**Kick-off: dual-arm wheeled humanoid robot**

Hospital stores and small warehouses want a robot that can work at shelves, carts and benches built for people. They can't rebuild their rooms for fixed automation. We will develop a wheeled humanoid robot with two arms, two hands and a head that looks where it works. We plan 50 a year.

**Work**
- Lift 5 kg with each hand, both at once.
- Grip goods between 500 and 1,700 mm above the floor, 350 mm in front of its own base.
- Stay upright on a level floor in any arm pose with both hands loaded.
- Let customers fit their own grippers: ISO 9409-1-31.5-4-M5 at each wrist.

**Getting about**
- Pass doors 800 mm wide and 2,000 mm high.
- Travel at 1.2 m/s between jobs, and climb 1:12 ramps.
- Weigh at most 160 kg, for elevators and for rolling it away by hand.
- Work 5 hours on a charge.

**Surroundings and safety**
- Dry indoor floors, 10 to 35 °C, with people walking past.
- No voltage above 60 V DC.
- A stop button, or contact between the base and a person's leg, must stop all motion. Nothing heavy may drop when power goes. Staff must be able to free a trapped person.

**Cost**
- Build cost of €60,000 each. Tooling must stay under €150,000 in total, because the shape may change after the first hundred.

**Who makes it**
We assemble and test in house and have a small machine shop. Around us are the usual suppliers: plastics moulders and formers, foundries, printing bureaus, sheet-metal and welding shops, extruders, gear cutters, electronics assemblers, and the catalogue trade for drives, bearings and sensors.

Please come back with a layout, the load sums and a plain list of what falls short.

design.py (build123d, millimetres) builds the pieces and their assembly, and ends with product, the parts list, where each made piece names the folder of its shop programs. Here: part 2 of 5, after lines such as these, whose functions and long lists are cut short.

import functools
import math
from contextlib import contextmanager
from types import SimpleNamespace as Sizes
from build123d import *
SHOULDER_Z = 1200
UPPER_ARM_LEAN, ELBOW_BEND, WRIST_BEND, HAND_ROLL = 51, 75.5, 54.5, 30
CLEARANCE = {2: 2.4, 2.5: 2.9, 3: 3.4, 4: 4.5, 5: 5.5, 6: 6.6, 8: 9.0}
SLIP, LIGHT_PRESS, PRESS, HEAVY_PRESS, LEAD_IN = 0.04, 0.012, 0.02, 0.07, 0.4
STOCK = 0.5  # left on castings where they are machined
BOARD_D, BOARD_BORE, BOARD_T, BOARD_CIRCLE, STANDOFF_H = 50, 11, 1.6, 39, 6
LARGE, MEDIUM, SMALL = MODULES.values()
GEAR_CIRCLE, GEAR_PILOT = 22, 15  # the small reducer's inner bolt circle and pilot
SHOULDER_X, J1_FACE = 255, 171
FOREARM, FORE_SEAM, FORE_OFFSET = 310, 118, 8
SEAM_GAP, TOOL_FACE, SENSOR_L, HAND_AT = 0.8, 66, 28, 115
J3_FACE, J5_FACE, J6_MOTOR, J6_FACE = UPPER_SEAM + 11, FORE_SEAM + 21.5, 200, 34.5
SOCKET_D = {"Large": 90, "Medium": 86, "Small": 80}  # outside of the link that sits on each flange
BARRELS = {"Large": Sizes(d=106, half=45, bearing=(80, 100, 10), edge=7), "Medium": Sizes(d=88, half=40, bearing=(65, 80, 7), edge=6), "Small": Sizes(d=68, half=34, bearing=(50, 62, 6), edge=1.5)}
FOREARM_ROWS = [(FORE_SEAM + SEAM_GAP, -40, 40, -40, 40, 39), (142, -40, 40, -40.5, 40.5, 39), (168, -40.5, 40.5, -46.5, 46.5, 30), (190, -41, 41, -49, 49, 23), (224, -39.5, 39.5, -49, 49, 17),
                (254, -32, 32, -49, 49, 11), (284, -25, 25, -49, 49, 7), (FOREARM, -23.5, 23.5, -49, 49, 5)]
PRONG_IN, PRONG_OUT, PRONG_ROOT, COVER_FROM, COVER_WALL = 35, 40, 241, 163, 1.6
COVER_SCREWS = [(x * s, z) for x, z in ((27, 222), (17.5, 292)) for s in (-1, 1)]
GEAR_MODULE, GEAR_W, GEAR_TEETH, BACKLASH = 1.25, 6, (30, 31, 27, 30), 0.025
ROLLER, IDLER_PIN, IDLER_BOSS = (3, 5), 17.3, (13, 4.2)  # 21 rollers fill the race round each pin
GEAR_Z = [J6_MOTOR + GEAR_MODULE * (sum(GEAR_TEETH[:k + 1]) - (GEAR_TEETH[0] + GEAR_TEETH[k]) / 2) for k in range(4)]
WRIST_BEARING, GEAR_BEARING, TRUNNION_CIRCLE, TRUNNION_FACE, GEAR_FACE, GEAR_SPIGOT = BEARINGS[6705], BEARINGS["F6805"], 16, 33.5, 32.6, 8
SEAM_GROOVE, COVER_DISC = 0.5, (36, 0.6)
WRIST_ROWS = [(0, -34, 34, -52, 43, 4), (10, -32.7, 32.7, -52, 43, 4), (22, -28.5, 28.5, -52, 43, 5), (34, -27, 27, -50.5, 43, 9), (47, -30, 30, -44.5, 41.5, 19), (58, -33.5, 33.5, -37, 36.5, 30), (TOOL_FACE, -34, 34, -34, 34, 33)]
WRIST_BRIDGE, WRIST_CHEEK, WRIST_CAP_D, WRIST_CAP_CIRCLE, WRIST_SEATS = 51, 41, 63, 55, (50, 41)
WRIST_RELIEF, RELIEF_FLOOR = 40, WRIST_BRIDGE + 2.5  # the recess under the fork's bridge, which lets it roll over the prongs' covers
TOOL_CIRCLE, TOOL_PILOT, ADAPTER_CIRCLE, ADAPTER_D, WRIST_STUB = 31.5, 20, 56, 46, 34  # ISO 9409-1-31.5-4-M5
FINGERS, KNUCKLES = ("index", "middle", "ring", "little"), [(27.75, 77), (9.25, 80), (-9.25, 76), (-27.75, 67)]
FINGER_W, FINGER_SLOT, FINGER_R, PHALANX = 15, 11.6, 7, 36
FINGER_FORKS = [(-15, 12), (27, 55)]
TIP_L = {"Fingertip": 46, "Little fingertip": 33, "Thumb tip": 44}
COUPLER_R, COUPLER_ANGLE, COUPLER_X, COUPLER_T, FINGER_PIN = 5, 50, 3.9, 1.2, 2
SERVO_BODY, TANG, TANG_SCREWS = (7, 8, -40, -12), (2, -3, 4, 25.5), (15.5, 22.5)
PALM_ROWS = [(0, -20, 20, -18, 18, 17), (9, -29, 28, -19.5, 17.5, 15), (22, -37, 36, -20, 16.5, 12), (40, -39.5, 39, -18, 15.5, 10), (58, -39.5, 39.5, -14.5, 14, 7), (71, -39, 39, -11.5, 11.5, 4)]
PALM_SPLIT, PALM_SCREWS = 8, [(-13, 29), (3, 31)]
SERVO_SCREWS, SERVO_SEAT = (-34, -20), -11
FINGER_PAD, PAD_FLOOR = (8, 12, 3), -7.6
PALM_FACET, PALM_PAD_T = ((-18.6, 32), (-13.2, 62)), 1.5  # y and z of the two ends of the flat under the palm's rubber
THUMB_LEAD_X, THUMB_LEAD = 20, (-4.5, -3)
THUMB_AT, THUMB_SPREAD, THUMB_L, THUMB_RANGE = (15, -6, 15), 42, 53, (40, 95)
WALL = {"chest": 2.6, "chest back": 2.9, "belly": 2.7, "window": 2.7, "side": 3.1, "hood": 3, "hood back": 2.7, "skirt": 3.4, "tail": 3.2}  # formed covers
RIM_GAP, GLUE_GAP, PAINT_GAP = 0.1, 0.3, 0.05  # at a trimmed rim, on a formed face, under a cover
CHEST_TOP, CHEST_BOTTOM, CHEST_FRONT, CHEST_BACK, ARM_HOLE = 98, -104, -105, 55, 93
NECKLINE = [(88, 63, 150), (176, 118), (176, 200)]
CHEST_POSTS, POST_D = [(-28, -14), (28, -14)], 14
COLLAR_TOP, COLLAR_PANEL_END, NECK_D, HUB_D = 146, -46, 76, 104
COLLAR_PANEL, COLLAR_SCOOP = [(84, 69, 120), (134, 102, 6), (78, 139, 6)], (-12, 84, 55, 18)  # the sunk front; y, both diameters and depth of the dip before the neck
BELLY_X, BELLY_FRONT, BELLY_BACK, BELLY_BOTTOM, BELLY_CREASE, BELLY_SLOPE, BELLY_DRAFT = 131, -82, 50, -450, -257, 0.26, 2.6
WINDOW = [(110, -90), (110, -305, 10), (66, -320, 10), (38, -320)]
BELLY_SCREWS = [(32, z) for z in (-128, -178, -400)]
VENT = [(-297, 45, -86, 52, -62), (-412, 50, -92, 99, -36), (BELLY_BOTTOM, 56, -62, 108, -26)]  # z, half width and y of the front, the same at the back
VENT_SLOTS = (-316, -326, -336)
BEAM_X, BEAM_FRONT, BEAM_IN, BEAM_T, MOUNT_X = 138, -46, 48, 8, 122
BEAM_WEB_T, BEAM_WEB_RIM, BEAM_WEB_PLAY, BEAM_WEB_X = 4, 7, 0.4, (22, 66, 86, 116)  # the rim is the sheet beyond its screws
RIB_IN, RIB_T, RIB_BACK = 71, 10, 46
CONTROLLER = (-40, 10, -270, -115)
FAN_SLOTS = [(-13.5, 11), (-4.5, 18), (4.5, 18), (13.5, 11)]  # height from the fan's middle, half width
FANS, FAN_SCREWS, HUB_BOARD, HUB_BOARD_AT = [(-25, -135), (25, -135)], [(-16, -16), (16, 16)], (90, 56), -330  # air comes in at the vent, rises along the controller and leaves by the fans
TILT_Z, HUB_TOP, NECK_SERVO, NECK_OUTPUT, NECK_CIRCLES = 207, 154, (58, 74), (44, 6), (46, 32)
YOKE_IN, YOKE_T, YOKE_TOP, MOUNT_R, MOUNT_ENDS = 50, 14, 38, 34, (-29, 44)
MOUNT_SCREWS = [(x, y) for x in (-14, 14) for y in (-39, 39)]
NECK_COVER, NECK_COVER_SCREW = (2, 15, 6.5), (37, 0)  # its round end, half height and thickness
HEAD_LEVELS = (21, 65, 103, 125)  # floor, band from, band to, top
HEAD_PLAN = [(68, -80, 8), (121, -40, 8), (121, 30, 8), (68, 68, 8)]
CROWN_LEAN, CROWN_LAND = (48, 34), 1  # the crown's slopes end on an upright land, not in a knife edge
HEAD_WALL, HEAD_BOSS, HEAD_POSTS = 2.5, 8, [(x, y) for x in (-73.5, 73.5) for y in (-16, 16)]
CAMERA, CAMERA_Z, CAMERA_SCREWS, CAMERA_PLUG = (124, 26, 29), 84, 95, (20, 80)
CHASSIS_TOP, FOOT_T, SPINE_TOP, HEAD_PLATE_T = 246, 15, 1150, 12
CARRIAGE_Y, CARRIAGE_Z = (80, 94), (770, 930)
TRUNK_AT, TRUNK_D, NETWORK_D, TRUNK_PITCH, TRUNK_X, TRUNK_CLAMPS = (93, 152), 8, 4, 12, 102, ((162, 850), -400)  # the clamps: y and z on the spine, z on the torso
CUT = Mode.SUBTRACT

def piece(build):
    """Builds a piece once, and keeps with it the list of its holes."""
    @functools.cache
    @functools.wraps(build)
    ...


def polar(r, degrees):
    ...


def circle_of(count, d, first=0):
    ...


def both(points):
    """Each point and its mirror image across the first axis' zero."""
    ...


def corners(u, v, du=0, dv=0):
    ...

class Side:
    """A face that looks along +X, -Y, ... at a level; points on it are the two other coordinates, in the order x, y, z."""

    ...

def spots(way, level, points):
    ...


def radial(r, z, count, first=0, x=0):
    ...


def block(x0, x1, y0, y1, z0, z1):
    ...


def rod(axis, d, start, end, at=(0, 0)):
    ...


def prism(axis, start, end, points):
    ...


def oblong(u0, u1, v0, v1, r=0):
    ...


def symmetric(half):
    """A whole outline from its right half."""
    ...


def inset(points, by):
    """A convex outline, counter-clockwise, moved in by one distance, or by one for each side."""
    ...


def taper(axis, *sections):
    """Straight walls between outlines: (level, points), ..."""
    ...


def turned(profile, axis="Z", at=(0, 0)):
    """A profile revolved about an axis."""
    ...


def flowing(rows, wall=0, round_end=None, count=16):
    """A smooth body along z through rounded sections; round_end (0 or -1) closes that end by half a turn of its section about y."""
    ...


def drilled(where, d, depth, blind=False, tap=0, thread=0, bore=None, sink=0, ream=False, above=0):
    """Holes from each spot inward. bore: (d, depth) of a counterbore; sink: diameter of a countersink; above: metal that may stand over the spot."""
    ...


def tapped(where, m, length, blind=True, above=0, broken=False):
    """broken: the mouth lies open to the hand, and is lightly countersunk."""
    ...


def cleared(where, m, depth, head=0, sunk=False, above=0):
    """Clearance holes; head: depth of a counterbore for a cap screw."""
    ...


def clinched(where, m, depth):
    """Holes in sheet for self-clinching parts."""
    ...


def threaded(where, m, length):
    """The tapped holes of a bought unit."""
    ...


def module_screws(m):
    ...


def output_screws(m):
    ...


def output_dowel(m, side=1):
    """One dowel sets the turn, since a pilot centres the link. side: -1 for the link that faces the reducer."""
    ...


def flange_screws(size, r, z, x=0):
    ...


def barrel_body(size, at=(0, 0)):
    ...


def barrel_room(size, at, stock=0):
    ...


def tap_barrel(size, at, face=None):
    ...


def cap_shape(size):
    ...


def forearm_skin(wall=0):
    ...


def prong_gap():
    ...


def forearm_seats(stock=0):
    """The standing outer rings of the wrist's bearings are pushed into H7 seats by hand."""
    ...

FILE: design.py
def forearm_core():
    """The hollow behind the socket, and the cable way."""
    hollow = rod("Z", 64, J5_FACE + 12, J6_MOTOR - 15).cut(rod("Y", SMALL.d + 7, -50, 50, (0, J6_MOTOR)))
    return [hollow, prism("Z", J5_FACE + 12, J6_MOTOR - 15, oblong(-8, 8, 8, 26, 6))]


IDLERS, BOSS_TOP = [(0, z) for z in GEAR_Z[1:3]], PRONG_OUT + IDLER_BOSS[1]


def idler_bosses(stock=0):
    """They are one with the prong and reach past the middle of the idlers' teeth, so that no pin is overhung."""
    return [rod("Y", IDLER_BOSS[0] + 2 * stock, -PRONG_OUT, -BOSS_TOP, at) for at in IDLERS]


@functools.cache
def forearm_casting():
    with BuildPart() as casting:
        add(forearm_skin())
        add(block(-60, 60, -60, 60, COVER_FROM - 0.3 - SEAM_GAP, COVER_FROM - 0.3).cut(forearm_skin(SEAM_GROOVE)), mode=CUT)
        add([block(-60, 60, s * PRONG_OUT, s * 60, COVER_FROM - 0.3, 360) for s in (-1, 1)], mode=CUT)
        add(idler_bosses(STOCK))
        add(prong_gap(), mode=CUT)
        add(forearm_seats(STOCK), mode=CUT)
        add(forearm_core(), mode=CUT)
    return casting.part


@piece
def make_forearm():
    with BuildPart() as link:
        add(forearm_casting())
        add(forearm_seats(), mode=CUT)
        tap_barrel("Small", (0, J6_MOTOR), J6_FACE)
        cleared(flange_screws("Small", SOCKET_D["Small"] / 2, J5_FACE), 3, 5.6, sunk=True, above=2)
        add([rough.cut(boss) for rough, boss in zip(idler_bosses(2 * STOCK), idler_bosses())], mode=CUT)
        tapped(spots("-Y", -BOSS_TOP, IDLERS[:1]), 4, 9)
        tapped(spots("-Y", -BOSS_TOP, IDLERS[1:]), 4, BOSS_TOP - PRONG_IN, blind=False)
        for way, y in (("-Y", -PRONG_OUT), ("+Y", PRONG_OUT)):
            tapped(spots(way, y, COVER_SCREWS[:2]), 2.5, 6)
            tapped(spots(way, y, COVER_SCREWS[2:]), 2.5, PRONG_OUT - PRONG_IN, blind=False)
    return link.part


COVER_SEAT = PRONG_OUT + 3.5


@piece
def make_forearm_cover():
    bosses = [rod("Y", 7.5, -PRONG_OUT, -60, at) for at in COVER_SCREWS] + [block(s * abs(x), s * 60, -PRONG_OUT, -60, z - 3, z + 3) for x, z in COVER_SCREWS[::2] for s in (-1, 1)]
    with BuildPart() as cover:
        add(forearm_skin() & block(-60, 60, -60, -PRONG_OUT, COVER_FROM, 360))
        add((forearm_skin(COVER_WALL) & block(-60, 60, -60, -30, COVER_FROM + 3, 360)).cut(*bosses), mode=CUT)
        add(rod("Y", COVER_DISC[0], FOREARM_ROWS[-1][3] + 1, FOREARM_ROWS[-1][3] - COVER_DISC[1], (0, FOREARM)))
        cleared(spots("-Y", -50, COVER_SCREWS), 2.5, 10, head=50 - COVER_SEAT)
    return cover.part


def gear_outline(teeth, z):
    """Involute teeth of 20 degrees, one of them on +x."""
    r, alpha = GEAR_MODULE * teeth / 2, math.radians(20)
    base, tip, root = r * math.cos(alpha), r + GEAR_MODULE, r - 1.25 * GEAR_MODULE
    involute = lambda a: math.tan(a) - a
    half = lambda q: math.degrees(math.pi / (2 * teeth) - BACKLASH / (2 * r) + involute(alpha) - involute(math.acos(min(base / q, 1))))
    low, edges = max(base, root + 0.3), []
    for k in range(teeth):
        at = lambda q, s, k=k: Vector(*polar(q, k * 360 / teeth + s * half(q)), z)
        flank = (low, (low + tip) / 2, tip)
        edges += [Edge.make_line(at(root, -1), at(low, -1)), Edge.make_three_point_arc(*(at(q, -1) for q in flank)), Edge.make_line(at(tip, -1), at(tip, 1)),
                  Edge.make_three_point_arc(*(at(q, 1) for q in reversed(flank))), Edge.make_line(at(low, 1), at(root, 1)), Edge.make_line(at(root, 1), at(root, -1, k + 1))]
    return Face(Wire(edges))


GEAR_AT = PRONG_OUT + 0.5  # each gear's z is its distance from the forearm's middle
IDLER_RACE, IDLER_TOP, IDLER_HEAD = IDLER_PIN + 2 * ROLLER[0], GEAR_AT + ROLLER[1] + 0.1, 1.3


def gear_profile(k, stock=0):
    """stock: what the lathe leaves, on the diameter, on the seat that is ground after hardening."""
    tip, top = GEAR_MODULE * (GEAR_TEETH[k] + 2), GEAR_AT + GEAR_W
    if k == 0:
        bore = SMALL.tube[0] + 0.5
        return [(bore, J6_FACE - 1.8), (GEAR_PILOT - SLIP / 2, J6_FACE - 1.8, LEAD_IN), (GEAR_PILOT - SLIP / 2, J6_FACE), (30, J6_FACE, LEAD_IN), (30, GEAR_AT), (tip, GEAR_AT), (tip, top), (bore, top)]
    if k == 3:
        d, spigot = GEAR_BEARING[0] + LIGHT_PRESS, GEAR_SPIGOT - SLIP / 2
        return [(4, GEAR_FACE - 3), (spigot, GEAR_FACE - 3, LEAD_IN), (spigot, GEAR_FACE), (d + stock, GEAR_FACE, LEAD_IN), (d + stock, PRONG_OUT), (d + 2, PRONG_OUT), (d + 2, GEAR_AT), (tip, GEAR_AT), (tip, top), (4, top)]
    lip, hub = IDLER_PIN + 1, IDLER_RACE + 3.3
    return [(lip, PRONG_OUT + 0.05), (hub, PRONG_OUT + 0.05), (hub, GEAR_AT), (tip, GEAR_AT), (tip, top), (hub, top), (hub, IDLER_TOP - 0.05), (IDLER_RACE - stock, IDLER_TOP - 0.05), (IDLER_RACE - stock, GEAR_AT), (lip, GEAR_AT)]


GEAR_SCREW_SEAT = (J6_FACE + 7, TRUNNION_FACE + 8.5)


@piece
def make_gear(k):
    with BuildPart() as gear:
        add(turned(gear_profile(k)))
        add(rod("Z", 60, GEAR_AT, GEAR_AT + GEAR_W).cut(Solid.extrude(gear_outline(GEAR_TEETH[k], GEAR_AT), (0, 0, GEAR_W))), mode=CUT)
        top = GEAR_AT + GEAR_W
        if k == 0:
            cleared(spots("+Z", top, circle_of(6, GEAR_CIRCLE)), 3, top - J6_FACE, head=top - GEAR_SCREW_SEAT[0])
        if k == 3:
            cleared(spots("+Z", top, circle_of(4, TRUNNION_CIRCLE, 45)), 4, top - GEAR_FACE, head=top - GEAR_SCREW_SEAT[1])
    return gear.part


def idler_pin_profile(stock=0):
    """A hardened cap on the forearm's boss: the rollers' inner race, whose head keeps the idler on."""
    bore, race, head, top = IDLER_BOSS[0] + SLIP, IDLER_PIN - 0.01 + stock, IDLER_RACE + 2.7, IDLER_TOP + IDLER_HEAD
    return [(bore, PRONG_OUT, LEAD_IN), (race, PRONG_OUT, LEAD_IN), (race, IDLER_TOP), (head, IDLER_TOP), (head, top), (9, top), (CLEARANCE[4], top - 2.25), (CLEARANCE[4], BOSS_TOP + 0.2), (bore, BOSS_TOP + 0.2)]


PIVOT_PROFILE = [(7, TRUNNION_FACE), (WRIST_BEARING[0] + LIGHT_PRESS, TRUNNION_FACE, LEAD_IN), (WRIST_BEARING[0] + LIGHT_PRESS, PRONG_OUT), (WRIST_BEARING[0] + 2, PRONG_OUT), (WRIST_BEARING[0] + 2, PRONG_OUT + 1.5), (10, PRONG_OUT + 1.5), (7, PRONG_OUT - 2)]
CABLE_BUSH = [(6, 30), (7 - SLIP, 30), (7 - SLIP, PRONG_OUT - 2), (10 - SLIP, PRONG_OUT + 1.5), (9, PRONG_OUT + 1.5), (6, PRONG_OUT - 2)]
PIVOT_SCREWS = circle_of(4, TRUNNION_CIRCLE + 1, 45)


@piece
def make_idler_pin():
    with BuildPart() as pin:
        add(turned(idler_pin_profile()))
    return pin.part


@piece
def make_wrist_pivot():
    """The hollow trunnion in the rear prong."""
    with BuildPart() as pivot:
        add(turned(PIVOT_PROFILE))
        cleared(spots("+Z", PRONG_OUT + 1.5, PIVOT_SCREWS), 3, PRONG_OUT + 1.5 - TRUNNION_FACE)
    return pivot.part


def cross_seats(stock=0):
    return [barrel_room("Small", (0, 0), stock)] + [rod("X", WRIST_BEARING[0] + SLIP, TRUNNION_FACE, 40), rod("X", GEAR_BEARING[1] + 1, -GEAR_FACE, -40)] * (not stock)


def cross_cable_way():
    return prism("Y", -4, 20, oblong(20, 29.7, -3, 3, 1.5))


@functools.cache
def cross_casting():
    """The wrist's barrel lies along y, with a boss for each prong on x."""
    with BuildPart() as casting:
        add(barrel_body("Small"))
        add(rod("X", 29, 0.5 - PRONG_IN, PRONG_IN - 0.5))
        add(cross_seats(STOCK), mode=CUT)
        add(cross_cable_way(), mode=CUT)
    return casting.part


@piece
def make_wrist_cross():
    with BuildPart() as link:
        add(cross_casting())
        add(cross_seats(), mode=CUT)
        tap_barrel("Small", (0, 0))
        tapped(spots("-X", -GEAR_FACE, circle_of(4, TRUNNION_CIRCLE, 45)), 4, 9, blind=False)
        drilled(spots("-X", -GEAR_FACE, [(0, 0)]), GEAR_SPIGOT, 8, ream=True)
        tapped(spots("+X", TRUNNION_FACE, PIVOT_SCREWS), 3, 10, blind=False)
        drilled(spots("+X", TRUNNION_FACE, [(0, 0)]), 7, 9)
    return link.part


def wrist_gap():
    gap = BARRELS["Small"].half + 1
    relief = rod("Z", WRIST_RELIEF, 0, RELIEF_FLOOR)
    return prism("X", -60, 60, [(STOCK - gap, -60), (gap, -60), (gap, WRIST_BRIDGE, 8), (STOCK - gap, WRIST_BRIDGE, 8)]).fuse(relief)


def wrist_seats(stock=0):
    front, rear = WRIST_SEATS
    return [rod("Y", WRIST_CAP_D + 0.4 - 2 * stock, -front - stock, -70), rod("Y", 47 - 2 * stock, -WRIST_CHEEK - stock, -70), rod("Y", WRIST_CAP_D + 0.4 - 2 * stock, rear + stock, 70),
            rod("Y", BARRELS["Small"].bearing[0] + 1 - 2 * stock, 30, 70), rod("Z", TOOL_PILOT - 2 * stock, TOOL_FACE - 6 + stock, 80)]


def wrist_cable_way():
    return prism("Z", 15, 90, oblong(-2.5, 2.5, -47, -42, 2))


@functools.cache
def wrist_casting():
    with BuildPart() as casting:
        add(flowing(WRIST_ROWS, round_end=0, count=12))
        add(wrist_gap(), mode=CUT)
        add(wrist_seats(STOCK), mode=CUT)
        add(rod("Y", 14, -70, -30), mode=CUT)
        add(wrist_cable_way(), mode=CUT)
    return casting.part


@piece
def make_wrist_fork():
    with BuildPart() as link:
        add(wrist_casting())
        add(wrist_seats(), mode=CUT)
        add(rod("Y", SMALL.output_d + SLIP, -BARRELS["Small"].half - 1, 0), mode=CUT)  # the reducer's seat, in line with the cap's bore
        cleared(spots("-Y", -WRIST_CHEEK, output_screws(SMALL)), 3, 6)
        drilled(spots("-Y", -WRIST_CHEEK, output_dowel(SMALL, -1)), SMALL.dowel[0], 6, ream=True)
        tapped(spots("-Y", -WRIST_SEATS[0], cap_shape("Small")[1]), 2.5, 6)
        tapped(spots("+Z", TOOL_FACE, circle_of(4, TOOL_CIRCLE, 45)), 5, TOOL_FACE - RELIEF_FLOOR, blind=False)
        drilled(spots("+Z", TOOL_FACE, [(TOOL_CIRCLE / 2, 0)]), 5, 7, blind=True, ream=True)
    return link.part


def wrist_cap_profile():
    """The wrist fork's idle cap is also its trunnion; z rises from its seat."""
    d, _, width = BARRELS["Small"].bearing
    cheek = WRIST_SEATS[1] - BARRELS["Small"].half
    return [(d - 3, -cheek - width), (d + PRESS, -cheek - width, LEAD_IN), (d + PRESS, -cheek), (d + 1 + HEAVY_PRESS, 1 - cheek), (d + 1 + HEAVY_PRESS, 0), (WRIST_CAP_D, 0), (WRIST_CAP_D, 2), (WRIST_CAP_D - 4, 4), (WRIST_CAP_D - 12, 5.2),
            (44, 5.5), (42, 6), (0, 6), (0, 3.5), (d - 3, 3.5)]


@piece
def make_wrist_cap():
    with BuildPart() as cap:
        add(turned(wrist_cap_profile()))
        tapped(spots("+Z", 5, circle_of(2, WRIST_CAP_D - 6)), 3, 5, blind=False)  # two screws jack it out
    return cap.part


@piece
def make_force_sensor():
    with BuildPart() as sensor:
        add(turned([(0, -5), (TOOL_PILOT - SLIP, -5, LEAD_IN), (TOOL_PILOT - SLIP, 0), (68, 0, 0.6), (68, 12), (66, 12), (66, 13), (68, 13), (68, SENSOR_L, 1), (0, SENSOR_L)]))
        add(rod("Z", 5 - SLIP, -5, 0, (TOOL_CIRCLE / 2, 0)))
        cleared(spots("+Z", SENSOR_L, circle_of(4, TOOL_CIRCLE, 45)), 5, SENSOR_L, head=SENSOR_L - 8)
        threaded(spots("+Z", SENSOR_L, circle_of(4, ADAPTER_CIRCLE, 45)), 4, 8)
        add(turned([(0, -33), (12, -33), (12, -40), (9, -40), (9, -44), (11, -44), (11, -62), (7, -68), (0, -68)], "Y", (0, 19)))  # plug of the hand's lead
    return sensor.part


ADAPTER_L = HAND_AT - TOOL_FACE - SENSOR_L
ADAPTER_PROFILE = [(WRIST_STUB - 8, 0), (66, 0), (66, 5, 1), (ADAPTER_D, 5), (ADAPTER_D, ADAPTER_L, 1), (WRIST_STUB + 0.2, ADAPTER_L, 0.6), (WRIST_STUB + 0.2, 5), (WRIST_STUB - 8, 5)]
ADAPTER_SCREWS = radial(ADAPTER_D / 2, ADAPTER_L - 7, 2, 0)


@piece
def make_hand_adapter():
    with BuildPart() as adapter:
        add(turned(ADAPTER_PROFILE))
        cleared(spots("+Z", 5, circle_of(4, ADAPTER_CIRCLE, 45)), 4, 5)
        cleared(ADAPTER_SCREWS, 3, 6.5, head=3)
    return adapter.part


# ================================================================ hand
def coupler_point(side):
    """(y, z) of the coupler's pin from its knuckle: on the servo's back (1), or on the fingertip's palm side (-1)."""
    z, y = polar(COUPLER_R, COUPLER_ANGLE)
    return side * y, z


COUPLER_L = math.dist(coupler_point(1), (coupler_point(-1)[0], PHALANX + coupler_point(-1)[1]))


def servo_body(play=0):
    x, y, start, end = SERVO_BODY
    return prism("Z", start - play, end + play, oblong(-x - play, x + play, -y - play, y + play, 3))

@piece
def make_finger_servo():
    with BuildPart() as case:
        add(servo_body())
        add([block(-3.5, 3.5, -4.5, 6.5, SERVO_BODY[3], 0), rod("X", 13, -3.5, 3.5), rod("X", FINGER_PIN, 3, 5.6, coupler_point(1))])
        add([block(-TANG[0] - 0.05, TANG[0] + 0.05, -9, 9, -8.5, 9), rod("X", 5.05, -4, 4)], mode=CUT)
        threaded(spots("-Y", -SERVO_BODY[1], [(0, z) for z in SERVO_SCREWS]), 2, 6)
    return case.part


@piece
def make_finger_sector():
    """The servo's worm sector, with the tang that carries the finger."""
    x, y0, y1, end = TANG
    with BuildPart() as sector:
        add([rod("X", 11.5, -x, x), rod("X", 5, -3.5, 3.5), block(-x, x, y0, y1, 0, end)])
        threaded(spots("+Y", y1, [(0, z) for z in TANG_SCREWS]), 2, y1 - y0)
    return sector.part


def phalanx_blank():
    with BuildPart() as blank:
        with BuildSketch(Plane.YZ):
            with Locations((0, PHALANX / 2)):
                SlotCenterToCenter(PHALANX, 2 * FINGER_R, rotation=90)
        extrude(amount=FINGER_W / 2, both=True)
    return blank.part


@piece
def make_phalanx():
    half = FINGER_SLOT / 2
    with BuildPart() as link:
        add(phalanx_blank())
        add([block(-half, half, -9, TANG[2], -9, 50), *(prism("Y", -9, 9, oblong(-half, half, *ends, 2.6)) for ends in FINGER_FORKS)], mode=CUT)
        drilled(spots("+X", FINGER_W / 2, [(0, PHALANX)]), FINGER_PIN, FINGER_W, ream=True)
        drilled(spots("+Y", FINGER_R, [(0, z) for z in TANG_SCREWS]), CLEARANCE[2], FINGER_R - TANG[2], bore=(4.2, 1.5))
    return link.part


def tip_body(length, width):
    h = length - 7.6
    return flowing([(7.6, -width, width, -7, 7, 5), (7.6 + 0.4 * h, -width, width, -8.5, 6.5, 6), (7.6 + 0.75 * h, 0.8 - width, width - 0.8, -10, 3, 5.5),
                    (7.6 + 0.93 * h, 2.2 - width, width - 2.2, -10, -0.5, 3.7), (length, 4.8 - width, width - 4.8, -8.5, -3.5, 1.4)], count=12)


def pad_place(name):
    """Of the rubber pad on a tip's palm side."""
    return Pos(0, PAD_FLOOR + 1.5 * (name == "Thumb tip"), TIP_L[name] - 3 - FINGER_PAD[1] / 2) * Rot(X=90)


def pad_body(play=0):
    w, length, t = FINGER_PAD
    return prism("Z", 0, t + play, oblong(-w / 2 - play, w / 2 + play, -length / 2 - play, length / 2 + play, 3 + play))


@piece
def make_finger_pad():
    with BuildPart() as pad:
        add(pad_body())
    return pad.part


@piece
def make_fingertip(name):
    x0, x1 = 0.25 - FINGER_SLOT / 2, COUPLER_X - 0.25
    with BuildPart() as tip:
        add(tip_body(TIP_L[name], FINGER_W / 2))
        add([rod("X", 13, x0, x1), rod("X", 4.6, x0, x1, coupler_point(-1)), block(x0, x1, -5, 5, 0, 9)])
        add([rod("X", FINGER_PIN + 0.2, -9, 9), rod("X", FINGER_PIN + 0.05, -2.5, 9, coupler_point(-1))], mode=CUT)
        add(pad_body(0.1).moved(pad_place(name)), mode=CUT)
    return tip.part


@piece
def make_coupler():
    with BuildPart() as coupler:
        with BuildSketch():
            with Locations((0, 0), (COUPLER_L, 0)):
                Circle(2.3)
            with Locations((COUPLER_L / 2, 0)):
                Rectangle(COUPLER_L, 2.6)
            with Locations((0, 0), (COUPLER_L, 0)):
                Circle(FINGER_PIN / 2 + 0.1, mode=CUT)
        extrude(amount=COUPLER_T)
    return coupler.part


def tang_socket():
    x, y0, y1, end = TANG
    return [block(-x - 0.1, x + 0.1, y0 - 0.2, y1, 0, end + 0.3)] + [rod("Y", d, y, 20, (0, z)) for z in TANG_SCREWS for d, y in ((CLEARANCE[2], 0), (4.3, y1 + 1.5))]


@piece
def make_thumb_tip():
    with BuildPart() as tip:
        add(tip_body(TIP_L["Thumb tip"], 8.5).moved(Pos(0, 1.5, 0)))
        add(tang_socket(), mode=CUT)
        add(pad_body(0.1).moved(pad_place("Thumb tip")), mode=CUT)
    return tip.part


SWING_FRAME = Pos(THUMB_AT) * Rot(Y=90)  # the thumb's swing servo in the right hand
THUMB_FRAME = Location(Plane((-5, 0, 14), x_dir=(0, -1, 0), z_dir=(-math.cos(math.radians(THUMB_SPREAD)), 0, math.sin(math.radians(THUMB_SPREAD)))))


def thumb_bodies(play=0):
    ribs = [(d, s + ds) for k, s in enumerate(range(8, 44, 6)) for d, ds in ((25.5 - 0.6 * k, 0), (28 - 0.8 * k, 3))]
    cone = [(0, 1), (21 + 2 * play, 1), (29 + 2 * play, 10), (24.5 + 2 * play, 46), (0, 46)] if play else [(0, 2), (20, 2), *ribs, (21.5, 44.5), (0, 44.5)]
    return [turned(cone).moved(THUMB_FRAME), Solid.make_sphere(12.5 + play).moved(Pos(-3.5, 0, 17.5))]


def handed(part, side, across=Plane.XZ):
    return part if side == "Right" else mirror(part, across)


@piece
def make_thumb_root(side):
    """The ribbed sleeve round the thumb's bending servo."""
    pocket = prism("Z", THUMB_L + SERVO_BODY[2], 60, oblong(-SERVO_BODY[0] - 0.12, SERVO_BODY[0] + 0.12, -SERVO_BODY[1] - 0.12, SERVO_BODY[1] + 0.12, 3))
    with BuildPart() as root:
        add(thumb_bodies())
        add([pocket.moved(THUMB_FRAME), rod("X", 15, -20, 20), *tang_socket()], mode=CUT)
        add(rod("Z", 2, -8, 16, THUMB_LEAD).moved(THUMB_FRAME), mode=CUT)  # cable way
    return handed(root.part, side, Plane.YZ)


@functools.cache
def palm_skin():
    steps = [block(x - 9.25 - 9 * (x < -20), x + 9.25 + 9 * (x > 20), -30, 30, z + SERVO_BODY[3] + 2.5, 90) for x, z in KNUCKLES]
    return flowing(PALM_ROWS, count=12).cut(*steps)


FACET_TILT = math.degrees(math.atan2(PALM_FACET[1][0] - PALM_FACET[0][0], PALM_FACET[1][1] - PALM_FACET[0][1]))
PALM_PAD_AT = Pos(0, *PALM_FACET[0]) * Rot(X=90 - FACET_TILT)
PALM_PAD = [(-32, -3, 4), (-3, -3, 4), (-1, 17, 8), (14, 25, 3), (14, 31, 3), (-15, 31, 3), (-15, 23, 2), (-32, 23, 3)]  # it keeps out of the thumb's way
PALM_SERVO_SCREWS = [(x, z + dz) for x, z in KNUCKLES for dz in SERVO_SCREWS]


@piece
def make_palm_pad():
    """It is turned over for the left hand."""
    with BuildPart() as pad:
        add(prism("Z", -PALM_PAD_T / 2, PALM_PAD_T / 2, PALM_PAD))
    return pad.part


@piece
def make_palm(side):
    x, y, start, end = SERVO_BODY
    slots = [block(u - x - 0.1, u + x + 0.1, -y, 20, z + start - 0.1, z + end + 0.1) for u, z in KNUCKLES] + [block(u - 3.7, u + 3.7, -4.8, 20, z + end, z) for u, z in KNUCKLES]
    swing = [block(-x - 0.1, x + 0.1, -y, 30, start - 0.1, end + 0.1), block(-3.7, 3.7, -7.5, 30, end, 0), block(-6, 6, -7.5, 30, -7, 7.5), block(-2.3, 2.3, -3, 30, 0, 30)]
    sweep = [b.moved(SWING_FRAME * Rot(X=a)) for a in (THUMB_RANGE[0], 58, 77, THUMB_RANGE[1]) for b in thumb_bodies(1.2)]
    with BuildPart() as palm:
        add(palm_skin() & block(-50, 50, -30, PALM_SPLIT, -1, 90))
        add(turned([(0, 5.5 - ADAPTER_L), (WRIST_STUB, 5.5 - ADAPTER_L, 0.8), (WRIST_STUB, 0), (0, 0)]))
        add(slots + [b.moved(SWING_FRAME) for b in swing], mode=CUT)
        for body in sweep:
            add(body, mode=CUT)
        add([rod("Z", 14, -20, 2), rod("X", 4, -5, 40, (4, 4)), block(-6, -1, 2, 20, 2, 40)], mode=CUT)  # cable ways
        add([rod("Y", 1.8, 0, 20, at) for at in PALM_SCREWS], mode=CUT)
        add(prism("Z", 0, 6, PALM_PAD).moved(PALM_PAD_AT), mode=CUT)
        add([rod("Y", d, -30, y, at) for at in PALM_SERVO_SCREWS for d, y in ((CLEARANCE[2], 0), (4.3, SERVO_SEAT))], mode=CUT)
        add(rod("X", 2.4, -20, 20, (0, -7)).moved(Rot(Z=90 - HAND_ROLL)), mode=CUT)
    return handed(palm.part, side)


HAND_BOARD = (-26, 26, 38, 54)
HAND_BUTTON = (6, 16, (0, 46))  # across, the y of its top, and its x and z; it opens the fingers while the release key is held


@piece
def make_hand_back(side):
    with BuildPart() as back:
        add(palm_skin() & block(-50, 50, PALM_SPLIT, 30, 0.2, 90))
        add(block(-5, 5, SERVO_BODY[1], PALM_SPLIT - THUMB_AT[1], SERVO_BODY[2] + 6, SERVO_BODY[3] - 12).moved(SWING_FRAME))
        add(block(HAND_BOARD[0] - 0.5, HAND_BOARD[1] + 0.5, PALM_SPLIT, PALM_SPLIT + 3.5, HAND_BOARD[2] - 0.5, HAND_BOARD[3] + 0.5), mode=CUT)
        add(block(THUMB_LEAD_X - 1.5, THUMB_LEAD_X + 1.5, PALM_SPLIT, PALM_SPLIT + 2, THUMB_AT[2] - 1, HAND_BOARD[2]), mode=CUT)  # cable way
        add([rod("Y", d, y, 30, at) for at in PALM_SCREWS for d, y in ((2.5, 0), (4.8, PALM_SPLIT + 3.5))] + [rod("Y", HAND_BUTTON[0] + 0.6, PALM_SPLIT, 30, HAND_BUTTON[2])], mode=CUT)
    return handed(back.part, side)


@piece
def make_hand_controller():
    """Its button reaches through the hand's back."""
    d, top, at = HAND_BUTTON
    with BuildPart() as board:
        add(block(*HAND_BOARD[:2], PALM_SPLIT + 0.1, PALM_SPLIT + 3.4, *HAND_BOARD[2:]))
        add(rod("Y", d, PALM_SPLIT + 3.3, top, at))
    return board.part


@piece
def make_box(*ends):
    """A bought unit of plain outline."""
    with BuildPart() as unit:
        add(block(*ends))
    return unit.part


# ================================================================ sheet metal
def folded(axis, start, end, path, t, r):
    """A sheet bent along an axis: path is one face, and the metal lies t to its left; r is the inside radius, or one for each bend."""
    points = [Vector(*p) for p in path]
    ways = [(b - a).normalized() for a, b in zip(points, points[1:])]
    left = [Vector(-w.Y, w.X) for w in ways]
    near, far = [path[0]], [tuple(points[0] + left[0] * t)[:2]]
    for k, p in enumerate(points[1:-1]):
        radius, up = r[k] if isinstance(r, list) else r, ways[k].cross(ways[k + 1]).Z > 0
        q = p + (left[k] + left[k + 1]) * (t / (1 + left[k].dot(left[k + 1])))
        near.append((p.X, p.Y, radius + t * up))
        far.append((q.X, q.Y, radius + t * (not up)))
    return prism(axis, start, end, near + [path[-1], tuple(points[-1] + left[-1] * t)[:2]] + far[::-1])


def cut_edges(sheet, t):
    """Where the cut faces of a sheet, t thick, meet its two sides."""
    across = lambda edge: abs(edge.length - t) < 1e-4
    return [edge for face in sheet.faces() if any(map(across, face.edges())) for edge in face.edges() if not across(edge)]


# ================================================================ chest, collar and belly; w gives the inside of a wall that thick
def between(a, b, z):
    """The row at height z on the straight line through two rows."""
    return [u + (v - u) * (z - a[0]) / (b[0] - a[0]) for u, v in zip(a, b)]


def chest_facet(a, b, w):
    """A slanted facet that wraps round the chest, through two rows of z, half width and front."""
    side, front = (w * math.hypot(1, (b[k] - a[k]) / (b[0] - a[0])) for k in (1, 2))
    rows = [between(a, b, z) for z in (CHEST_BOTTOM - 12, CHEST_TOP + 12)]
    return taper("Z", *[(z, symmetric([(x - side, y + front, 5 - y - front), (x - side + 1, 30)])) for z, x, y in rows])


def chest_body(w):
    band = lambda x: inset(symmetric([(88, CHEST_FRONT, 200), (x, -58, 12), (x + 2.3, 30)]), w)
    return taper("Z", (CHEST_BOTTOM - 10, band(167)), (CHEST_TOP + 10, band(177))) & chest_facet((-5, 250, CHEST_FRONT), (CHEST_TOP, 145, -68), w) & chest_facet((CHEST_BOTTOM, 133, -84), (-23, 221, CHEST_FRONT), w)


def chest_back_body(w):
    rim = symmetric([(122, CHEST_BOTTOM - 10), (170.4, -69.5), (176.7, 66.8), (134.8, CHEST_TOP + 10)])
    body = taper("Y", (-20, inset(rim, w - 0.7)), (CHEST_BACK - w, inset(rim, w + (CHEST_BACK - w) * 0.035)))
    return body.fillet(9 - w, [e for e in body.edges().group_by(Axis.Y)[-1] if abs(e.center().X) > 10])


NECK_OPENING = symmetric(NECKLINE)


def neckline():
    return prism("Y", -150, 150, NECK_OPENING)


@piece
def make_chest():
    with BuildPart() as shell:
        add(chest_body(0) & block(-200, 200, -150, -RIM_GAP, CHEST_BOTTOM, CHEST_TOP))
        add(chest_body(WALL["chest"]), mode=CUT)
        add([neckline(), rod("X", ARM_HOLE, -200, 200)], mode=CUT)
    return shell.part


BACK_SCREWS = corners(60, BEAM_IN + BEAM_T / 2)


@piece
def make_chest_back():
    with BuildPart() as shell:
        add(chest_back_body(0) & block(-200, 200, RIM_GAP, 100, CHEST_BOTTOM, CHEST_TOP))
        add(chest_back_body(WALL["chest back"]), mode=CUT)
        add([neckline(), rod("X", ARM_HOLE, -200, 200)], mode=CUT)
        cleared(spots("+Y", CHEST_BACK, BACK_SCREWS), 4, 4)
        cleared(spots("+Y", CHEST_BACK, CHEST_POSTS), 3, 4)
    return shell.part


@piece
def make_post(length):
    """A plastic post that is cemented to the inside of a cover, with a pilot hole for a tapping screw."""
    with BuildPart() as post:
        add(rod("Z", POST_D, 0, length))
        drilled(spots("+Z", length, [(0, 0)]), 2.3, 9, blind=True)
    return post.part


def collar_body(w):
    rows = [between((63, 183, -82, CHEST_BACK - 0.5, 66), (COLLAR_TOP, 86, -47, 48, 30), z) for z in (58, COLLAR_TOP - w)]
    body = taper("Z", *[(z, symmetric([(x - 1.55 * w, front + 1.2 * w, r - w), (x - 1.55 * w, back - w, 10 - w)])) for z, x, front, back, r in rows])
    return body if w else body.fillet(5, body.edges().group_by(Axis.Z)[-1])


def collar_scoop(w):
    y, top, bottom, depth = COLLAR_SCOOP
    return turned([(0, COLLAR_TOP - depth - w), (bottom + w, COLLAR_TOP - depth - w), (top + 2.6 * w, COLLAR_TOP + 0.5), (0, COLLAR_TOP + 0.5)], at=(0, y))


COLLAR_LIE = Rot(Y=50)  # the halves are drawn aslant, as they lie in the printer


@piece
def make_collar(side):
    with BuildPart() as half:
        shell = collar_body(0) & neckline() & block(-200, 200, 0, 100 * side, 0, 200)
        if side > 0:
            shell = shell.cut(collar_body(3.5))
        else:
            shell = shell.cut(collar_body(4.5).cut(collar_scoop(3))).cut(collar_scoop(0)).cut(prism("Y", -100, COLLAR_PANEL_END, symmetric(COLLAR_PANEL)).cut(collar_body(2)))
        add(shell.cut(rod("Z", NECK_D + 3, 100, 200)).moved(COLLAR_LIE))
    return half.part


def belly_flank(y, w=0):
    """The x of the belly's side, or of a face that lies w inside it."""
    return BELLY_X - (BELLY_BACK - y) * math.tan(math.radians(BELLY_DRAFT)) - w / math.cos(math.radians(BELLY_DRAFT))


def belly_screws(w=0):
    ways = [Vector(s * math.cos(math.radians(BELLY_DRAFT)), -math.sin(math.radians(BELLY_DRAFT))) for s in (-1, 1)]
    return [(Vector(math.copysign(belly_flank(y), out.X), y, z) - out * w, out) for out in ways for y, z in BELLY_SCREWS]


def belly_body(w):
    front, back = BELLY_FRONT + w, BELLY_BACK + 20
    body = prism("Z", BELLY_BOTTOM - 12, CHEST_BOTTOM + 12, symmetric([(belly_flank(front, w), front, 78 - w), (belly_flank(back, w), back)]))
    y = BELLY_FRONT + w * math.hypot(1, BELLY_SLOPE)
    body = body.cut(prism("X", -200, 200, [(y - 20 * BELLY_SLOPE, BELLY_CREASE + 20), (-150, BELLY_CREASE + 20), (-150, BELLY_CREASE - 250), (y + 250 * BELLY_SLOPE, BELLY_CREASE - 250)]))
    slope = next(f for f in body.faces() if -0.9 < f.normal_at().Z < -0.1)
    return body if w else body.fillet(4, [e for e in slope.edges() if e.center().Z > BELLY_BOTTOM])


BELLY_TOP = CHEST_BOTTOM - 0.5
BELLY_OPENING = symmetric(WINDOW[:-1] + [(WINDOW[-1][0], WINDOW[-1][1]), (WINDOW[-1][0], -400, 10)])


@piece
def make_belly():
    with BuildPart() as shell:
        add(belly_body(0) & block(-200, 200, -150, BELLY_BACK, BELLY_BOTTOM + RIM_GAP, BELLY_TOP))
        add([belly_body(WALL["belly"]), prism("Y", -150, 30, BELLY_OPENING)], mode=CUT)
        cleared(belly_screws(), 3, 4, sunk=True, above=0.4)
    return shell.part


WINDOW_OUTLINE = inset(symmetric(WINDOW + [(WINDOW[-1][0], -306, 8.5)]), -RIM_GAP)


@piece
def make_window():
    with BuildPart() as pane:
        add(belly_body(0) & prism("Y", -150, 30, WINDOW_OUTLINE) & block(-200, 200, -150, 30, BELLY_BOTTOM, BELLY_TOP))
        add(belly_body(WALL["window"]), mode=CUT)
    return pane.part


def vent_body(w):
    rows = [(z + w * ((k == 2) - (k == 0)), a, b, c, d) for k, (z, a, b, c, d) in enumerate(VENT)]
    return taper("Z", *[(z, symmetric([(a - 0.6 * w, b + w * (1 + 0.6 * (z < -420)), 7 - w), (c - 1.4 * w, d)])) for z, a, b, c, d in rows])


SPEAKER_AT = (VENT[1][2] + 8, -365)


@piece
def make_vent_cover():
    with BuildPart() as cover:
        add(vent_body(0))
        add(vent_body(2.5).cut(rod("Y", 40, -100, SPEAKER_AT[0], (0, SPEAKER_AT[1]))), mode=CUT)
        add(belly_body(-GLUE_GAP), mode=CUT)
        add([prism("Y", -100, -75, oblong(-41, 41, z - 2.2, z + 2.2, 2)) for z in VENT_SLOTS], mode=CUT)
        add(block(-14, 14, SPEAKER_AT[0] - 3, SPEAKER_AT[0], SPEAKER_AT[1] - 10, SPEAKER_AT[1] + 22), mode=CUT)
    return cover.part


SOLE_SCREWS = [(s * (RIB_IN + RIB_T / 2), y) for s in (-1, 1) for y in (-12, 30)]


@piece
def make_belly_sole():
    with BuildPart() as sole:
        add(prism("Z", BELLY_BOTTOM - 4, BELLY_BOTTOM, symmetric([(VENT[2][1], VENT[2][2] + 1, 10), (BELLY_X - 16, -26, 20), (BELLY_X - 3, 5, 20), (BELLY_X - 1, BELLY_BACK, 2)])))
        cleared(spots("-Z", BELLY_BOTTOM - 4, SOLE_SCREWS), 4, 4)
    return sole.part


# ================================================================ torso frame
RIB_TOP_SCREWS = [(s * (RIB_IN + RIB_T / 2), y) for s in (-1, 1) for y in (-32, 32)]
MOUNT_EDGE_SCREWS = corners(MOUNT_X + 7, 37)
BEAM_WEB_SCREWS = [p for x in BEAM_WEB_X for p in corners(x, BEAM_IN + BEAM_T / 2)]
TONGUE_SCREWS = [(sum(CARRIAGE_Y) / 2, CARRIAGE_Z[0] - SHOULDER_Z + dz) for dz in (12, 80, 148)]
CONTROLLER_SCREWS = [(-15, CONTROLLER[2] + 15), (-15, CONTROLLER[3] - 15)]
PANEL_SCREWS = (-120, -250)


@piece
def make_rib():
    """Drawn for +x; the other one is the same piece, set over."""
    top, low, high = -BEAM_IN - BEAM_T, CARRIAGE_Z[0] - SHOULDER_Z, CARRIAGE_Z[1] - SHOULDER_Z
    with BuildPart() as rib:
        add(prism("X", 0, RIB_T, [(-44, top), (-44, -300, 20), (-24, BELLY_BOTTOM), (RIB_BACK, BELLY_BOTTOM), (RIB_BACK, low, 6), (CARRIAGE_Y[1], low, 3), (CARRIAGE_Y[1], high, 3), (RIB_BACK, high, 6), (RIB_BACK, top)]))
        add([prism("X", 0, RIB_T, oblong(*size, 10)) for size in ((-24, 26, -232, -152), (-14, 50, -410, -300), (-14, 18, -112, -78))], mode=CUT)
        cleared(spots("+X", RIB_T, TONGUE_SCREWS), 6, RIB_T)
        cleared(spots("+X", RIB_T, CONTROLLER_SCREWS), 4, RIB_T)
        tapped(spots("+Z", top, [(RIB_T / 2, y) for _, y in RIB_TOP_SCREWS[:2]]), 6, 14)
        tapped(spots("-Z", BELLY_BOTTOM, [(RIB_T / 2, y) for _, y in SOLE_SCREWS[:2]]), 4, 9)
        tapped(spots("+Y", RIB_BACK, [(RIB_T / 2, z) for z in PANEL_SCREWS]), 4, 10)
    return rib.part


@piece
def make_beam_plate(side):
    """The shoulder beam's upper (1) or lower (-1) plate."""
    z, back = side * (BEAM_IN + BEAM_T), CHEST_BACK - WALL["chest back"]
    with BuildPart() as plate:
        add(prism("Z", side * BEAM_IN, z, oblong(-BEAM_X, BEAM_X, BEAM_FRONT, back, 4)))
        top = spots("+Z", max(z, side * BEAM_IN), MOUNT_EDGE_SCREWS)
        cleared(top, 5, BEAM_T)
        if side > 0:
            add([prism("Z", 0, 60, oblong(s * 103 - 13, s * 103 + 13, -26, 30, 8)) for s in (-1, 1)], mode=CUT)
            add([rod("Z", 12, 0, 60)] + [prism("Z", 0, 60, oblong(s * 58 - 22, s * 58 + 22, -26, 26, 8)) for s in (-1, 1)], mode=CUT)
            cleared(spots("+Z", z, circle_of(4, NECK_CIRCLES[0], 45)), 4, BEAM_T)
        else:
            add(prism("Z", -60, 0, oblong(-55, 55, -28, 30, 10)), mode=CUT)
            cleared(spots("+Z", -BEAM_IN, RIB_TOP_SCREWS), 6, BEAM_T)
        tapped(spots("+Y", back, [p for p in BACK_SCREWS if p[1] * side > 0]), 4, 9)
        tapped(spots("-Y", BEAM_FRONT, [p for p in BEAM_WEB_SCREWS if p[1] * side > 0]), 4, 10)
    return plate.part


@piece
def make_beam_web():
    """Ties the beam's two plates together in shear. Its notched ends clear the shoulder mounts, and the chest's posts pass through it."""
    front, high, notch = BEAM_FRONT - BEAM_WEB_T, BEAM_IN + BEAM_T / 2 + BEAM_WEB_RIM, BEAM_IN + BEAM_WEB_PLAY
    with BuildPart() as web:
        add(prism("Y", front, BEAM_FRONT, oblong(-BEAM_X, BEAM_X, -high, high, 4)))
        add([prism("Y", front, BEAM_FRONT, oblong(s * (MOUNT_X - BEAM_WEB_PLAY), s * J1_FACE, -notch, notch, 1)) for s in (-1, 1)], mode=CUT)
        drilled(spots("-Y", front, CHEST_POSTS), POST_D + 4, BEAM_WEB_T)
        cleared(spots("-Y", front, BEAM_WEB_SCREWS), 4, BEAM_WEB_T)
    return web.part


@piece
def make_shoulder_mount():
    """Drawn about the shoulder's axis, z outward."""
    seat = J1_FACE - LARGE.seat
    with BuildPart() as mount:
        add(prism("Z", MOUNT_X, BEAM_X, oblong(-BEAM_IN, BEAM_IN, -BEAM_IN, BEAM_IN, 3)))
        add([rod("Z", LARGE.body + 0.8, 0, 200), rod("Z", LARGE.d, seat, 200)], mode=CUT)
        tapped(spots("+Z", seat, module_screws(LARGE)), 4, seat - MOUNT_X, blind=False)
        for way, y in (("-Y", -BEAM_IN), ("+Y", BEAM_IN)):
            tapped(spots(way, y, both([MOUNT_EDGE_SCREWS[-1][::-1]])), 5, 10)
    return mount.part


TORSO_PANEL = ("Z", BELLY_BOTTOM + 0.5, BELLY_TOP, symmetric([(belly_flank(y, WALL["belly"]), y) for y in (20, RIB_BACK + 2)]), 2, 2)
HUB_BOARD_SCREWS = corners(HUB_BOARD[0] / 2 - 5, HUB_BOARD[1] / 2 - 5)
TRUNK_HOLE, TRUNK_HOLE_AT, CLAMP_SCREWS, CLAMP_H = 24, (TRUNK_X, -300), both([(15.5, 0)]), 11


@piece
def make_torso_panel():
    with BuildPart() as panel:
        add(folded(*TORSO_PANEL))
        add([prism("Y", 40, 60, oblong(s * 76 - 6, s * 76 + 6, -500, CARRIAGE_Z[1] - SHOULDER_Z + 8, 3)) for s in (-1, 1)], mode=CUT)
        add([prism("Y", 40, 60, oblong(x - w, x + w, z + v - 3, z + v + 3, 2.5)) for x, z in FANS for v, w in FAN_SLOTS], mode=CUT)
        add(rod("Y", TRUNK_HOLE, 40, 60, TRUNK_HOLE_AT), mode=CUT)
        back = Side("+Y", RIB_BACK + 2)
        cleared(back.spots(both([(RIB_IN + RIB_T / 2, z) for z in PANEL_SCREWS])), 4, 2)
        cleared(back.spots([(x + u, z + v) for x, z in FANS for u, v in FAN_SCREWS]), 3, 2)
        clinched(back.spots([(x, HUB_BOARD_AT + z) for x, z in HUB_BOARD_SCREWS]), 2.5, 2)
        clinched(belly_screws(WALL["belly"]) + back.spots([(TRUNK_X + u, TRUNK_CLAMPS[1]) for u, _ in CLAMP_SCREWS]), 3, 2)
    return panel.part


@piece
def make_cable_clamp():
    """Grips both trunk cables, and the network cable between them, against a flat face."""
    with BuildPart() as clamp:
        add(prism("Z", 0, CLAMP_H, oblong(-20, 20, -7, 7, 3)))
        add([prism("Y", -7, 7, oblong(x - TRUNK_D / 2, x + TRUNK_D / 2, -TRUNK_D, TRUNK_D - 0.5, 3)) for x in (-TRUNK_PITCH / 2, TRUNK_PITCH / 2)], mode=CUT)
        add(block(-TRUNK_PITCH / 2, TRUNK_PITCH / 2, -7, 7, 0, NETWORK_D - 0.3), mode=CUT)
        cleared(spots("+Z", CLAMP_H, CLAMP_SCREWS), 3, CLAMP_H)
    return clamp.part


@piece
def make_controller():
    y0, y1, z0, z1 = CONTROLLER
    with BuildPart() as unit:
        add(prism("Y", y0, y1, oblong(-RIB_IN, RIB_IN, z0, z1, 5)))
        add([block(x - 2, x + 2, y0, y0 + 6, z0, z1) for x in range(-56, -10, 8)], mode=CUT)
        add([block(22, 52, y0, y0 + 8, z - 8, z + 8) for z in range(z0 + 22, z1 - 10, 27)], mode=CUT)
        for way, x in (("-X", -RIB_IN), ("+X", RIB_IN)):
            threaded(spots(way, x, CONTROLLER_SCREWS), 4, 8)
    return unit.part


@piece
def make_hub_board():
    with BuildPart() as board:
        with BuildSketch():
            RectangleRounded(*HUB_BOARD, 2)
            with Locations(*HUB_BOARD_SCREWS):
                Circle(1.35, mode=CUT)
        extrude(amount=BOARD_T)
    return board.part


@piece
def make_fan():
    with BuildPart() as fan:
        add(prism("Z", 0, 10, oblong(-20, 20, -20, 20, 3)))
        add(rod("Z", 37, 0, 10).cut(rod("Z", 18, 0, 10), *[block(-20, 20, -1.5, 1.5, 0, 10).moved(Rot(Z=a)) for a in (0, 60, 120)]), mode=CUT)
        threaded(spots("+Z", 10, corners(16, 16)), 3, 10)
    return fan.part


# ================================================================ neck and head
@piece
def make_neck_servo():
    d, length = NECK_SERVO
    with BuildPart() as case:
        add(turned([(10, 0), (d, 0, 0.5), (d, length, 1), (NECK_OUTPUT[0] - 8, length), (NECK_OUTPUT[0] - 8, length - 8), (10, length - 8)]))
        threaded(spots("-Z", 0, circle_of(4, NECK_CIRCLES[0], 45)), 4, 10)
    return case.part


@piece
def make_neck_output():
    (d, t), length = NECK_OUTPUT, NECK_SERVO[1]
    with BuildPart() as output:
        add(turned([(10, length - 7.95), (d - 8.1, length - 7.95), (d - 8.1, length + 0.05), (d, length + 0.05), (d, length + t, 0.5), (10, length + t)]))
        threaded(spots("+Z", length + t, circle_of(4, NECK_CIRCLES[1], 0)), 3, t)
    return output.part


PAN_FACE = BEAM_IN + BEAM_T + NECK_SERVO[1] + NECK_OUTPUT[1]
HUB_PROFILE = [(NECK_D - 6, PAN_FACE - 14), (NECK_D, PAN_FACE - 14), (NECK_D, COLLAR_TOP + 1), (HUB_D, COLLAR_TOP + 1), (HUB_D, HUB_TOP, 1), (12, HUB_TOP), (12, PAN_FACE), (NECK_OUTPUT[0] + 0.1, PAN_FACE),
               (NECK_OUTPUT[0] + 0.1, PAN_FACE - 2, LEAD_IN), (NECK_D - 6, PAN_FACE - 2)]


CAMERA_LEAD_X, HUB_GROOVE_DEPTH = 37, 5
HUB_GROOVE = oblong(-4, CAMERA_LEAD_X + 4, -4, 4, 3.5)  # takes the camera's lead under the tilt servo


@piece
def make_neck_hub():
    with BuildPart() as hub:
        add(turned(HUB_PROFILE))
        add(prism("Z", HUB_TOP - HUB_GROOVE_DEPTH, HUB_TOP, HUB_GROOVE), mode=CUT)
        cleared(spots("+Z", HUB_TOP, circle_of(4, NECK_CIRCLES[1])), 3, HUB_TOP - PAN_FACE, head=HUB_TOP - PAN_FACE - 7)
        tapped(spots("+Z", HUB_TOP, MOUNT_SCREWS), 4, HUB_TOP - COLLAR_TOP - 1, blind=False)
    return hub.part


TILT_SERVO_BACK = sum((NECK_SERVO[1], NECK_OUTPUT[1])) - YOKE_IN
TILT_FOOT = HUB_TOP - TILT_Z


@piece
def make_tilt_mount():
    x0, x1 = MOUNT_ENDS
    with BuildPart() as mount:
        with BuildSketch(Plane.YZ.offset(x0)) as side:
            Circle(MOUNT_R)
            Polygon(*symmetric([(45, TILT_FOOT), (45, TILT_FOOT + 5), (26, TILT_FOOT + 5), (26, 0)]), align=None)
            fillet([v for v in side.vertices() if abs(abs(v.X) - 26) < 0.01], 7)
        extrude(amount=x1 - x0)
        add([rod("X", 18, x1, YOKE_IN), rod("X", 15 + LIGHT_PRESS, x1, YOKE_IN + 5)])
        add(rod("X", NECK_SERVO[0] + 0.2, x0, TILT_SERVO_BACK), mode=CUT)
        drilled(spots("+X", YOKE_IN + 5, [(0, 0)]), 9, YOKE_IN + 5 - TILT_SERVO_BACK)
        cleared(spots("+X", x1, circle_of(4, NECK_CIRCLES[0], 45)), 4, x1 - TILT_SERVO_BACK, head=6)
        drilled(spots("-Z", TILT_FOOT, [(0, 0)]), 12, 28)
        drilled(spots("-Z", TILT_FOOT, [(CAMERA_LEAD_X, 0)]), 8, -TILT_FOOT - 1, blind=True)
        cleared(spots("-Z", TILT_FOOT, MOUNT_SCREWS), 4, 5)
        tapped(spots("-Y", -MOUNT_R, [NECK_COVER_SCREW]), 3, 8)
    return mount.part


NECK_COVER_SEAT = -MOUNT_R - 4


@piece
def make_neck_cover():
    """The raised cover on the front of the tilt drive."""
    (start, half, t), end = NECK_COVER, MOUNT_ENDS[1]
    with BuildPart() as cover:
        add(prism("Y", -60, 0, [(start, -half, half - 1), (end, -half, 2), (end, half, 2), (start, half, half - 1)]) & rod("X", 2 * (MOUNT_R + t), -60, 60))
        add(rod("X", 2 * MOUNT_R + 0.1, -60, 60), mode=CUT)
        add([rod("Y", d, -60, y, NECK_COVER_SCREW) for d, y in ((CLEARANCE[3], 0), (6.5, NECK_COVER_SEAT))], mode=CUT)
    return cover.part


YOKE_SCREWS = (-16, 16)

@piece
def make_yoke_cheek(driven):
    """z runs outward from the cheek's inner face, y upward."""
    with BuildPart() as cheek:
        with BuildSketch():
            Circle(MOUNT_R - 1)
            Polygon((MOUNT_R - 1.2, 3.6), (28, YOKE_TOP), (-28, YOKE_TOP), (1.2 - MOUNT_R, 3.6), align=None)
        extrude(amount=YOKE_T)
        if driven:
            cleared(spots("+Z", YOKE_T, circle_of(4, NECK_CIRCLES[1])), 3, YOKE_T, head=YOKE_T - 7)
        else:
            add(rod("Z", 24 - LIGHT_PRESS, 0, 5), mode=CUT)
            add(rod("Z", 20, 0, 11), mode=CUT)
            drilled(spots("+Y", YOKE_TOP, [(0, 8)]), 5, YOKE_TOP - 8)
        tapped(spots("+Y", YOKE_TOP, [(x, YOKE_T / 2) for x in YOKE_SCREWS]), 4, 10)
    return cheek.part


def head_plan(by=0):
    return inset(symmetric(HEAD_PLAN), by)


def head_slope(a, b, sides, w):
    """From the band's plan at level a to a smaller one at level b; sides: how far the flanks, and the front and back, come in."""
    flank, face = sides
    steps = [(flank + face) / 2 + 2, flank, (flank + face) / 2 + 2, face] * 2
    lean = lambda z: [s * (z - a) / (b - a) + w * math.hypot(1, s / (b - a)) for s in steps]
    plan = lambda z: [(x, y, 8 - w) for x, y, _ in head_plan(lean(z))]
    end = b + math.copysign(w, a - b)
    return taper("Z", (a, plan(a)), (end, plan(end)))


@piece
def make_head_base():
    floor, band = HEAD_LEVELS[:2]
    x, y = YOKE_IN + YOKE_T + 0.5, MOUNT_R + 3
    camera_back = HEAD_PLAN[0][1] + CAMERA[1]
    with BuildPart() as base:
        add(head_slope(band, floor, (41, 32), 0))
        add(head_slope(band, floor, (41, 32), HEAD_WALL), mode=CUT)
        add(prism("Z", floor, YOKE_TOP + 4, oblong(-x - 3, x + 3, -y - 3, y + 3, 6)))
        add([rod("Z", 9, floor, floor + HEAD_BOSS, at) for at in HEAD_POSTS])
        add(block(-56, 56, camera_back, camera_back + 4, floor + 9, CAMERA_Z + 8))
        add(prism("Z", floor, YOKE_TOP, oblong(-x, x, -y, y, 3)), mode=CUT)
        cleared(spots("+Z", YOKE_TOP + 4, both([(YOKE_IN + YOKE_T / 2, v) for v in YOKE_SCREWS])), 4, 4)
        drilled(spots("+Z", YOKE_TOP + 4, [(YOKE_IN + 8, 0)]), 6, 4)
        add(prism("Y", camera_back, camera_back + 4, oblong(CAMERA_PLUG[0] - 8, CAMERA_PLUG[0] + 8, CAMERA_PLUG[1] - 5, CAMERA_PLUG[1] + 5, 3)), mode=CUT)  # for the camera's plug
        add(rod("Y", 2.5, -80, -58, (0, 48)), mode=CUT)  # sound hole
        cleared(spots("-Z", floor, HEAD_POSTS), 3, HEAD_BOSS)
        cleared(spots("+Y", camera_back + 4, both([(CAMERA_SCREWS / 2, CAMERA_Z)])), 4, 4)
    return base.part


@piece
def make_head_crown():
    floor, _, band, top = HEAD_LEVELS
    within_wall = head_slope(band, top, CROWN_LEAN, HEAD_WALL / 2)
    with BuildPart() as crown:
        add([prism("Z", band, band + CROWN_LAND, head_plan()), head_slope(band + CROWN_LAND, top, CROWN_LEAN, 0)])
        add(head_slope(band, top, CROWN_LEAN, HEAD_WALL + 0.5), mode=CUT)
        for at in HEAD_POSTS:
            add([rod("Z", 7, floor + HEAD_BOSS, band, at), rod("Z", 7, band, top, at) & within_wall])
        add(prism("Z", band - 2, band, head_plan(HEAD_WALL + 0.7)).cut(prism("Z", band - 2, band, head_plan(HEAD_WALL + 2.5))))  # lip in the visor
        add(prism("Z", top - 1, top, oblong(-22, 22, -40, 60, 4)), mode=CUT)
        add([rod("Z", 2.4, floor, floor + 18, at) for at in HEAD_POSTS], mode=CUT)
    return crown.part


def head_band():
    return prism("Z", *HEAD_LEVELS[1:3], head_plan(0.5)).cut(prism("Z", *HEAD_LEVELS[1:3], head_plan(0.5 + HEAD_WALL)))


def light_zone(side):
    low, high = HEAD_LEVELS[1:3]
    return prism("Y", -100, 100, [(side * x, z) for x, z in ((69, low), (130, low), (130, high - 6), (103, high - 6), (103, low + 10), (69, low + 10))])


def camera_outline(play=0):
    w, _, h = CAMERA
    return oblong(-w / 2 - play, w / 2 + play, CAMERA_Z - h / 2 - play, CAMERA_Z + h / 2 + play, h / 2 - 0.5)


@piece
def make_visor():
    with BuildPart() as visor:
        add(head_band())
        add([light_zone(-1), light_zone(1), prism("Y", -100, -50, camera_outline(0.4))], mode=CUT)
        add([rod("Y", 2, -100, -50, at) for at in both([(58, 68.5)])], mode=CUT)
    return visor.part


@piece
def make_light_guide(side):
    with BuildPart() as guide:
        add(head_band() & light_zone(side))
    return guide.part


@piece
def make_camera():
    front = HEAD_PLAN[0][1]
    with BuildPart() as camera:
        add(prism("Y", front, front + CAMERA[1], camera_outline()))
        add(prism("Y", front, front + 0.6, oblong(-58, 58, CAMERA_Z - 10.5, CAMERA_Z + 10.5, 10)), mode=CUT)
        add([rod("Y", d, front, front + 2, (x, CAMERA_Z)) for x, d in ((-47.5, 9), (-8, 5), (1, 7), (24, 13), (47.5, 9))], mode=CUT)
        threaded(spots("+Y", front + CAMERA[1], both([(CAMERA_SCREWS / 2, CAMERA_Z)])), 4, 7)
    return camera.part


# ================================================================ lift
FOOT_TOP = CHASSIS_TOP + FOOT_T
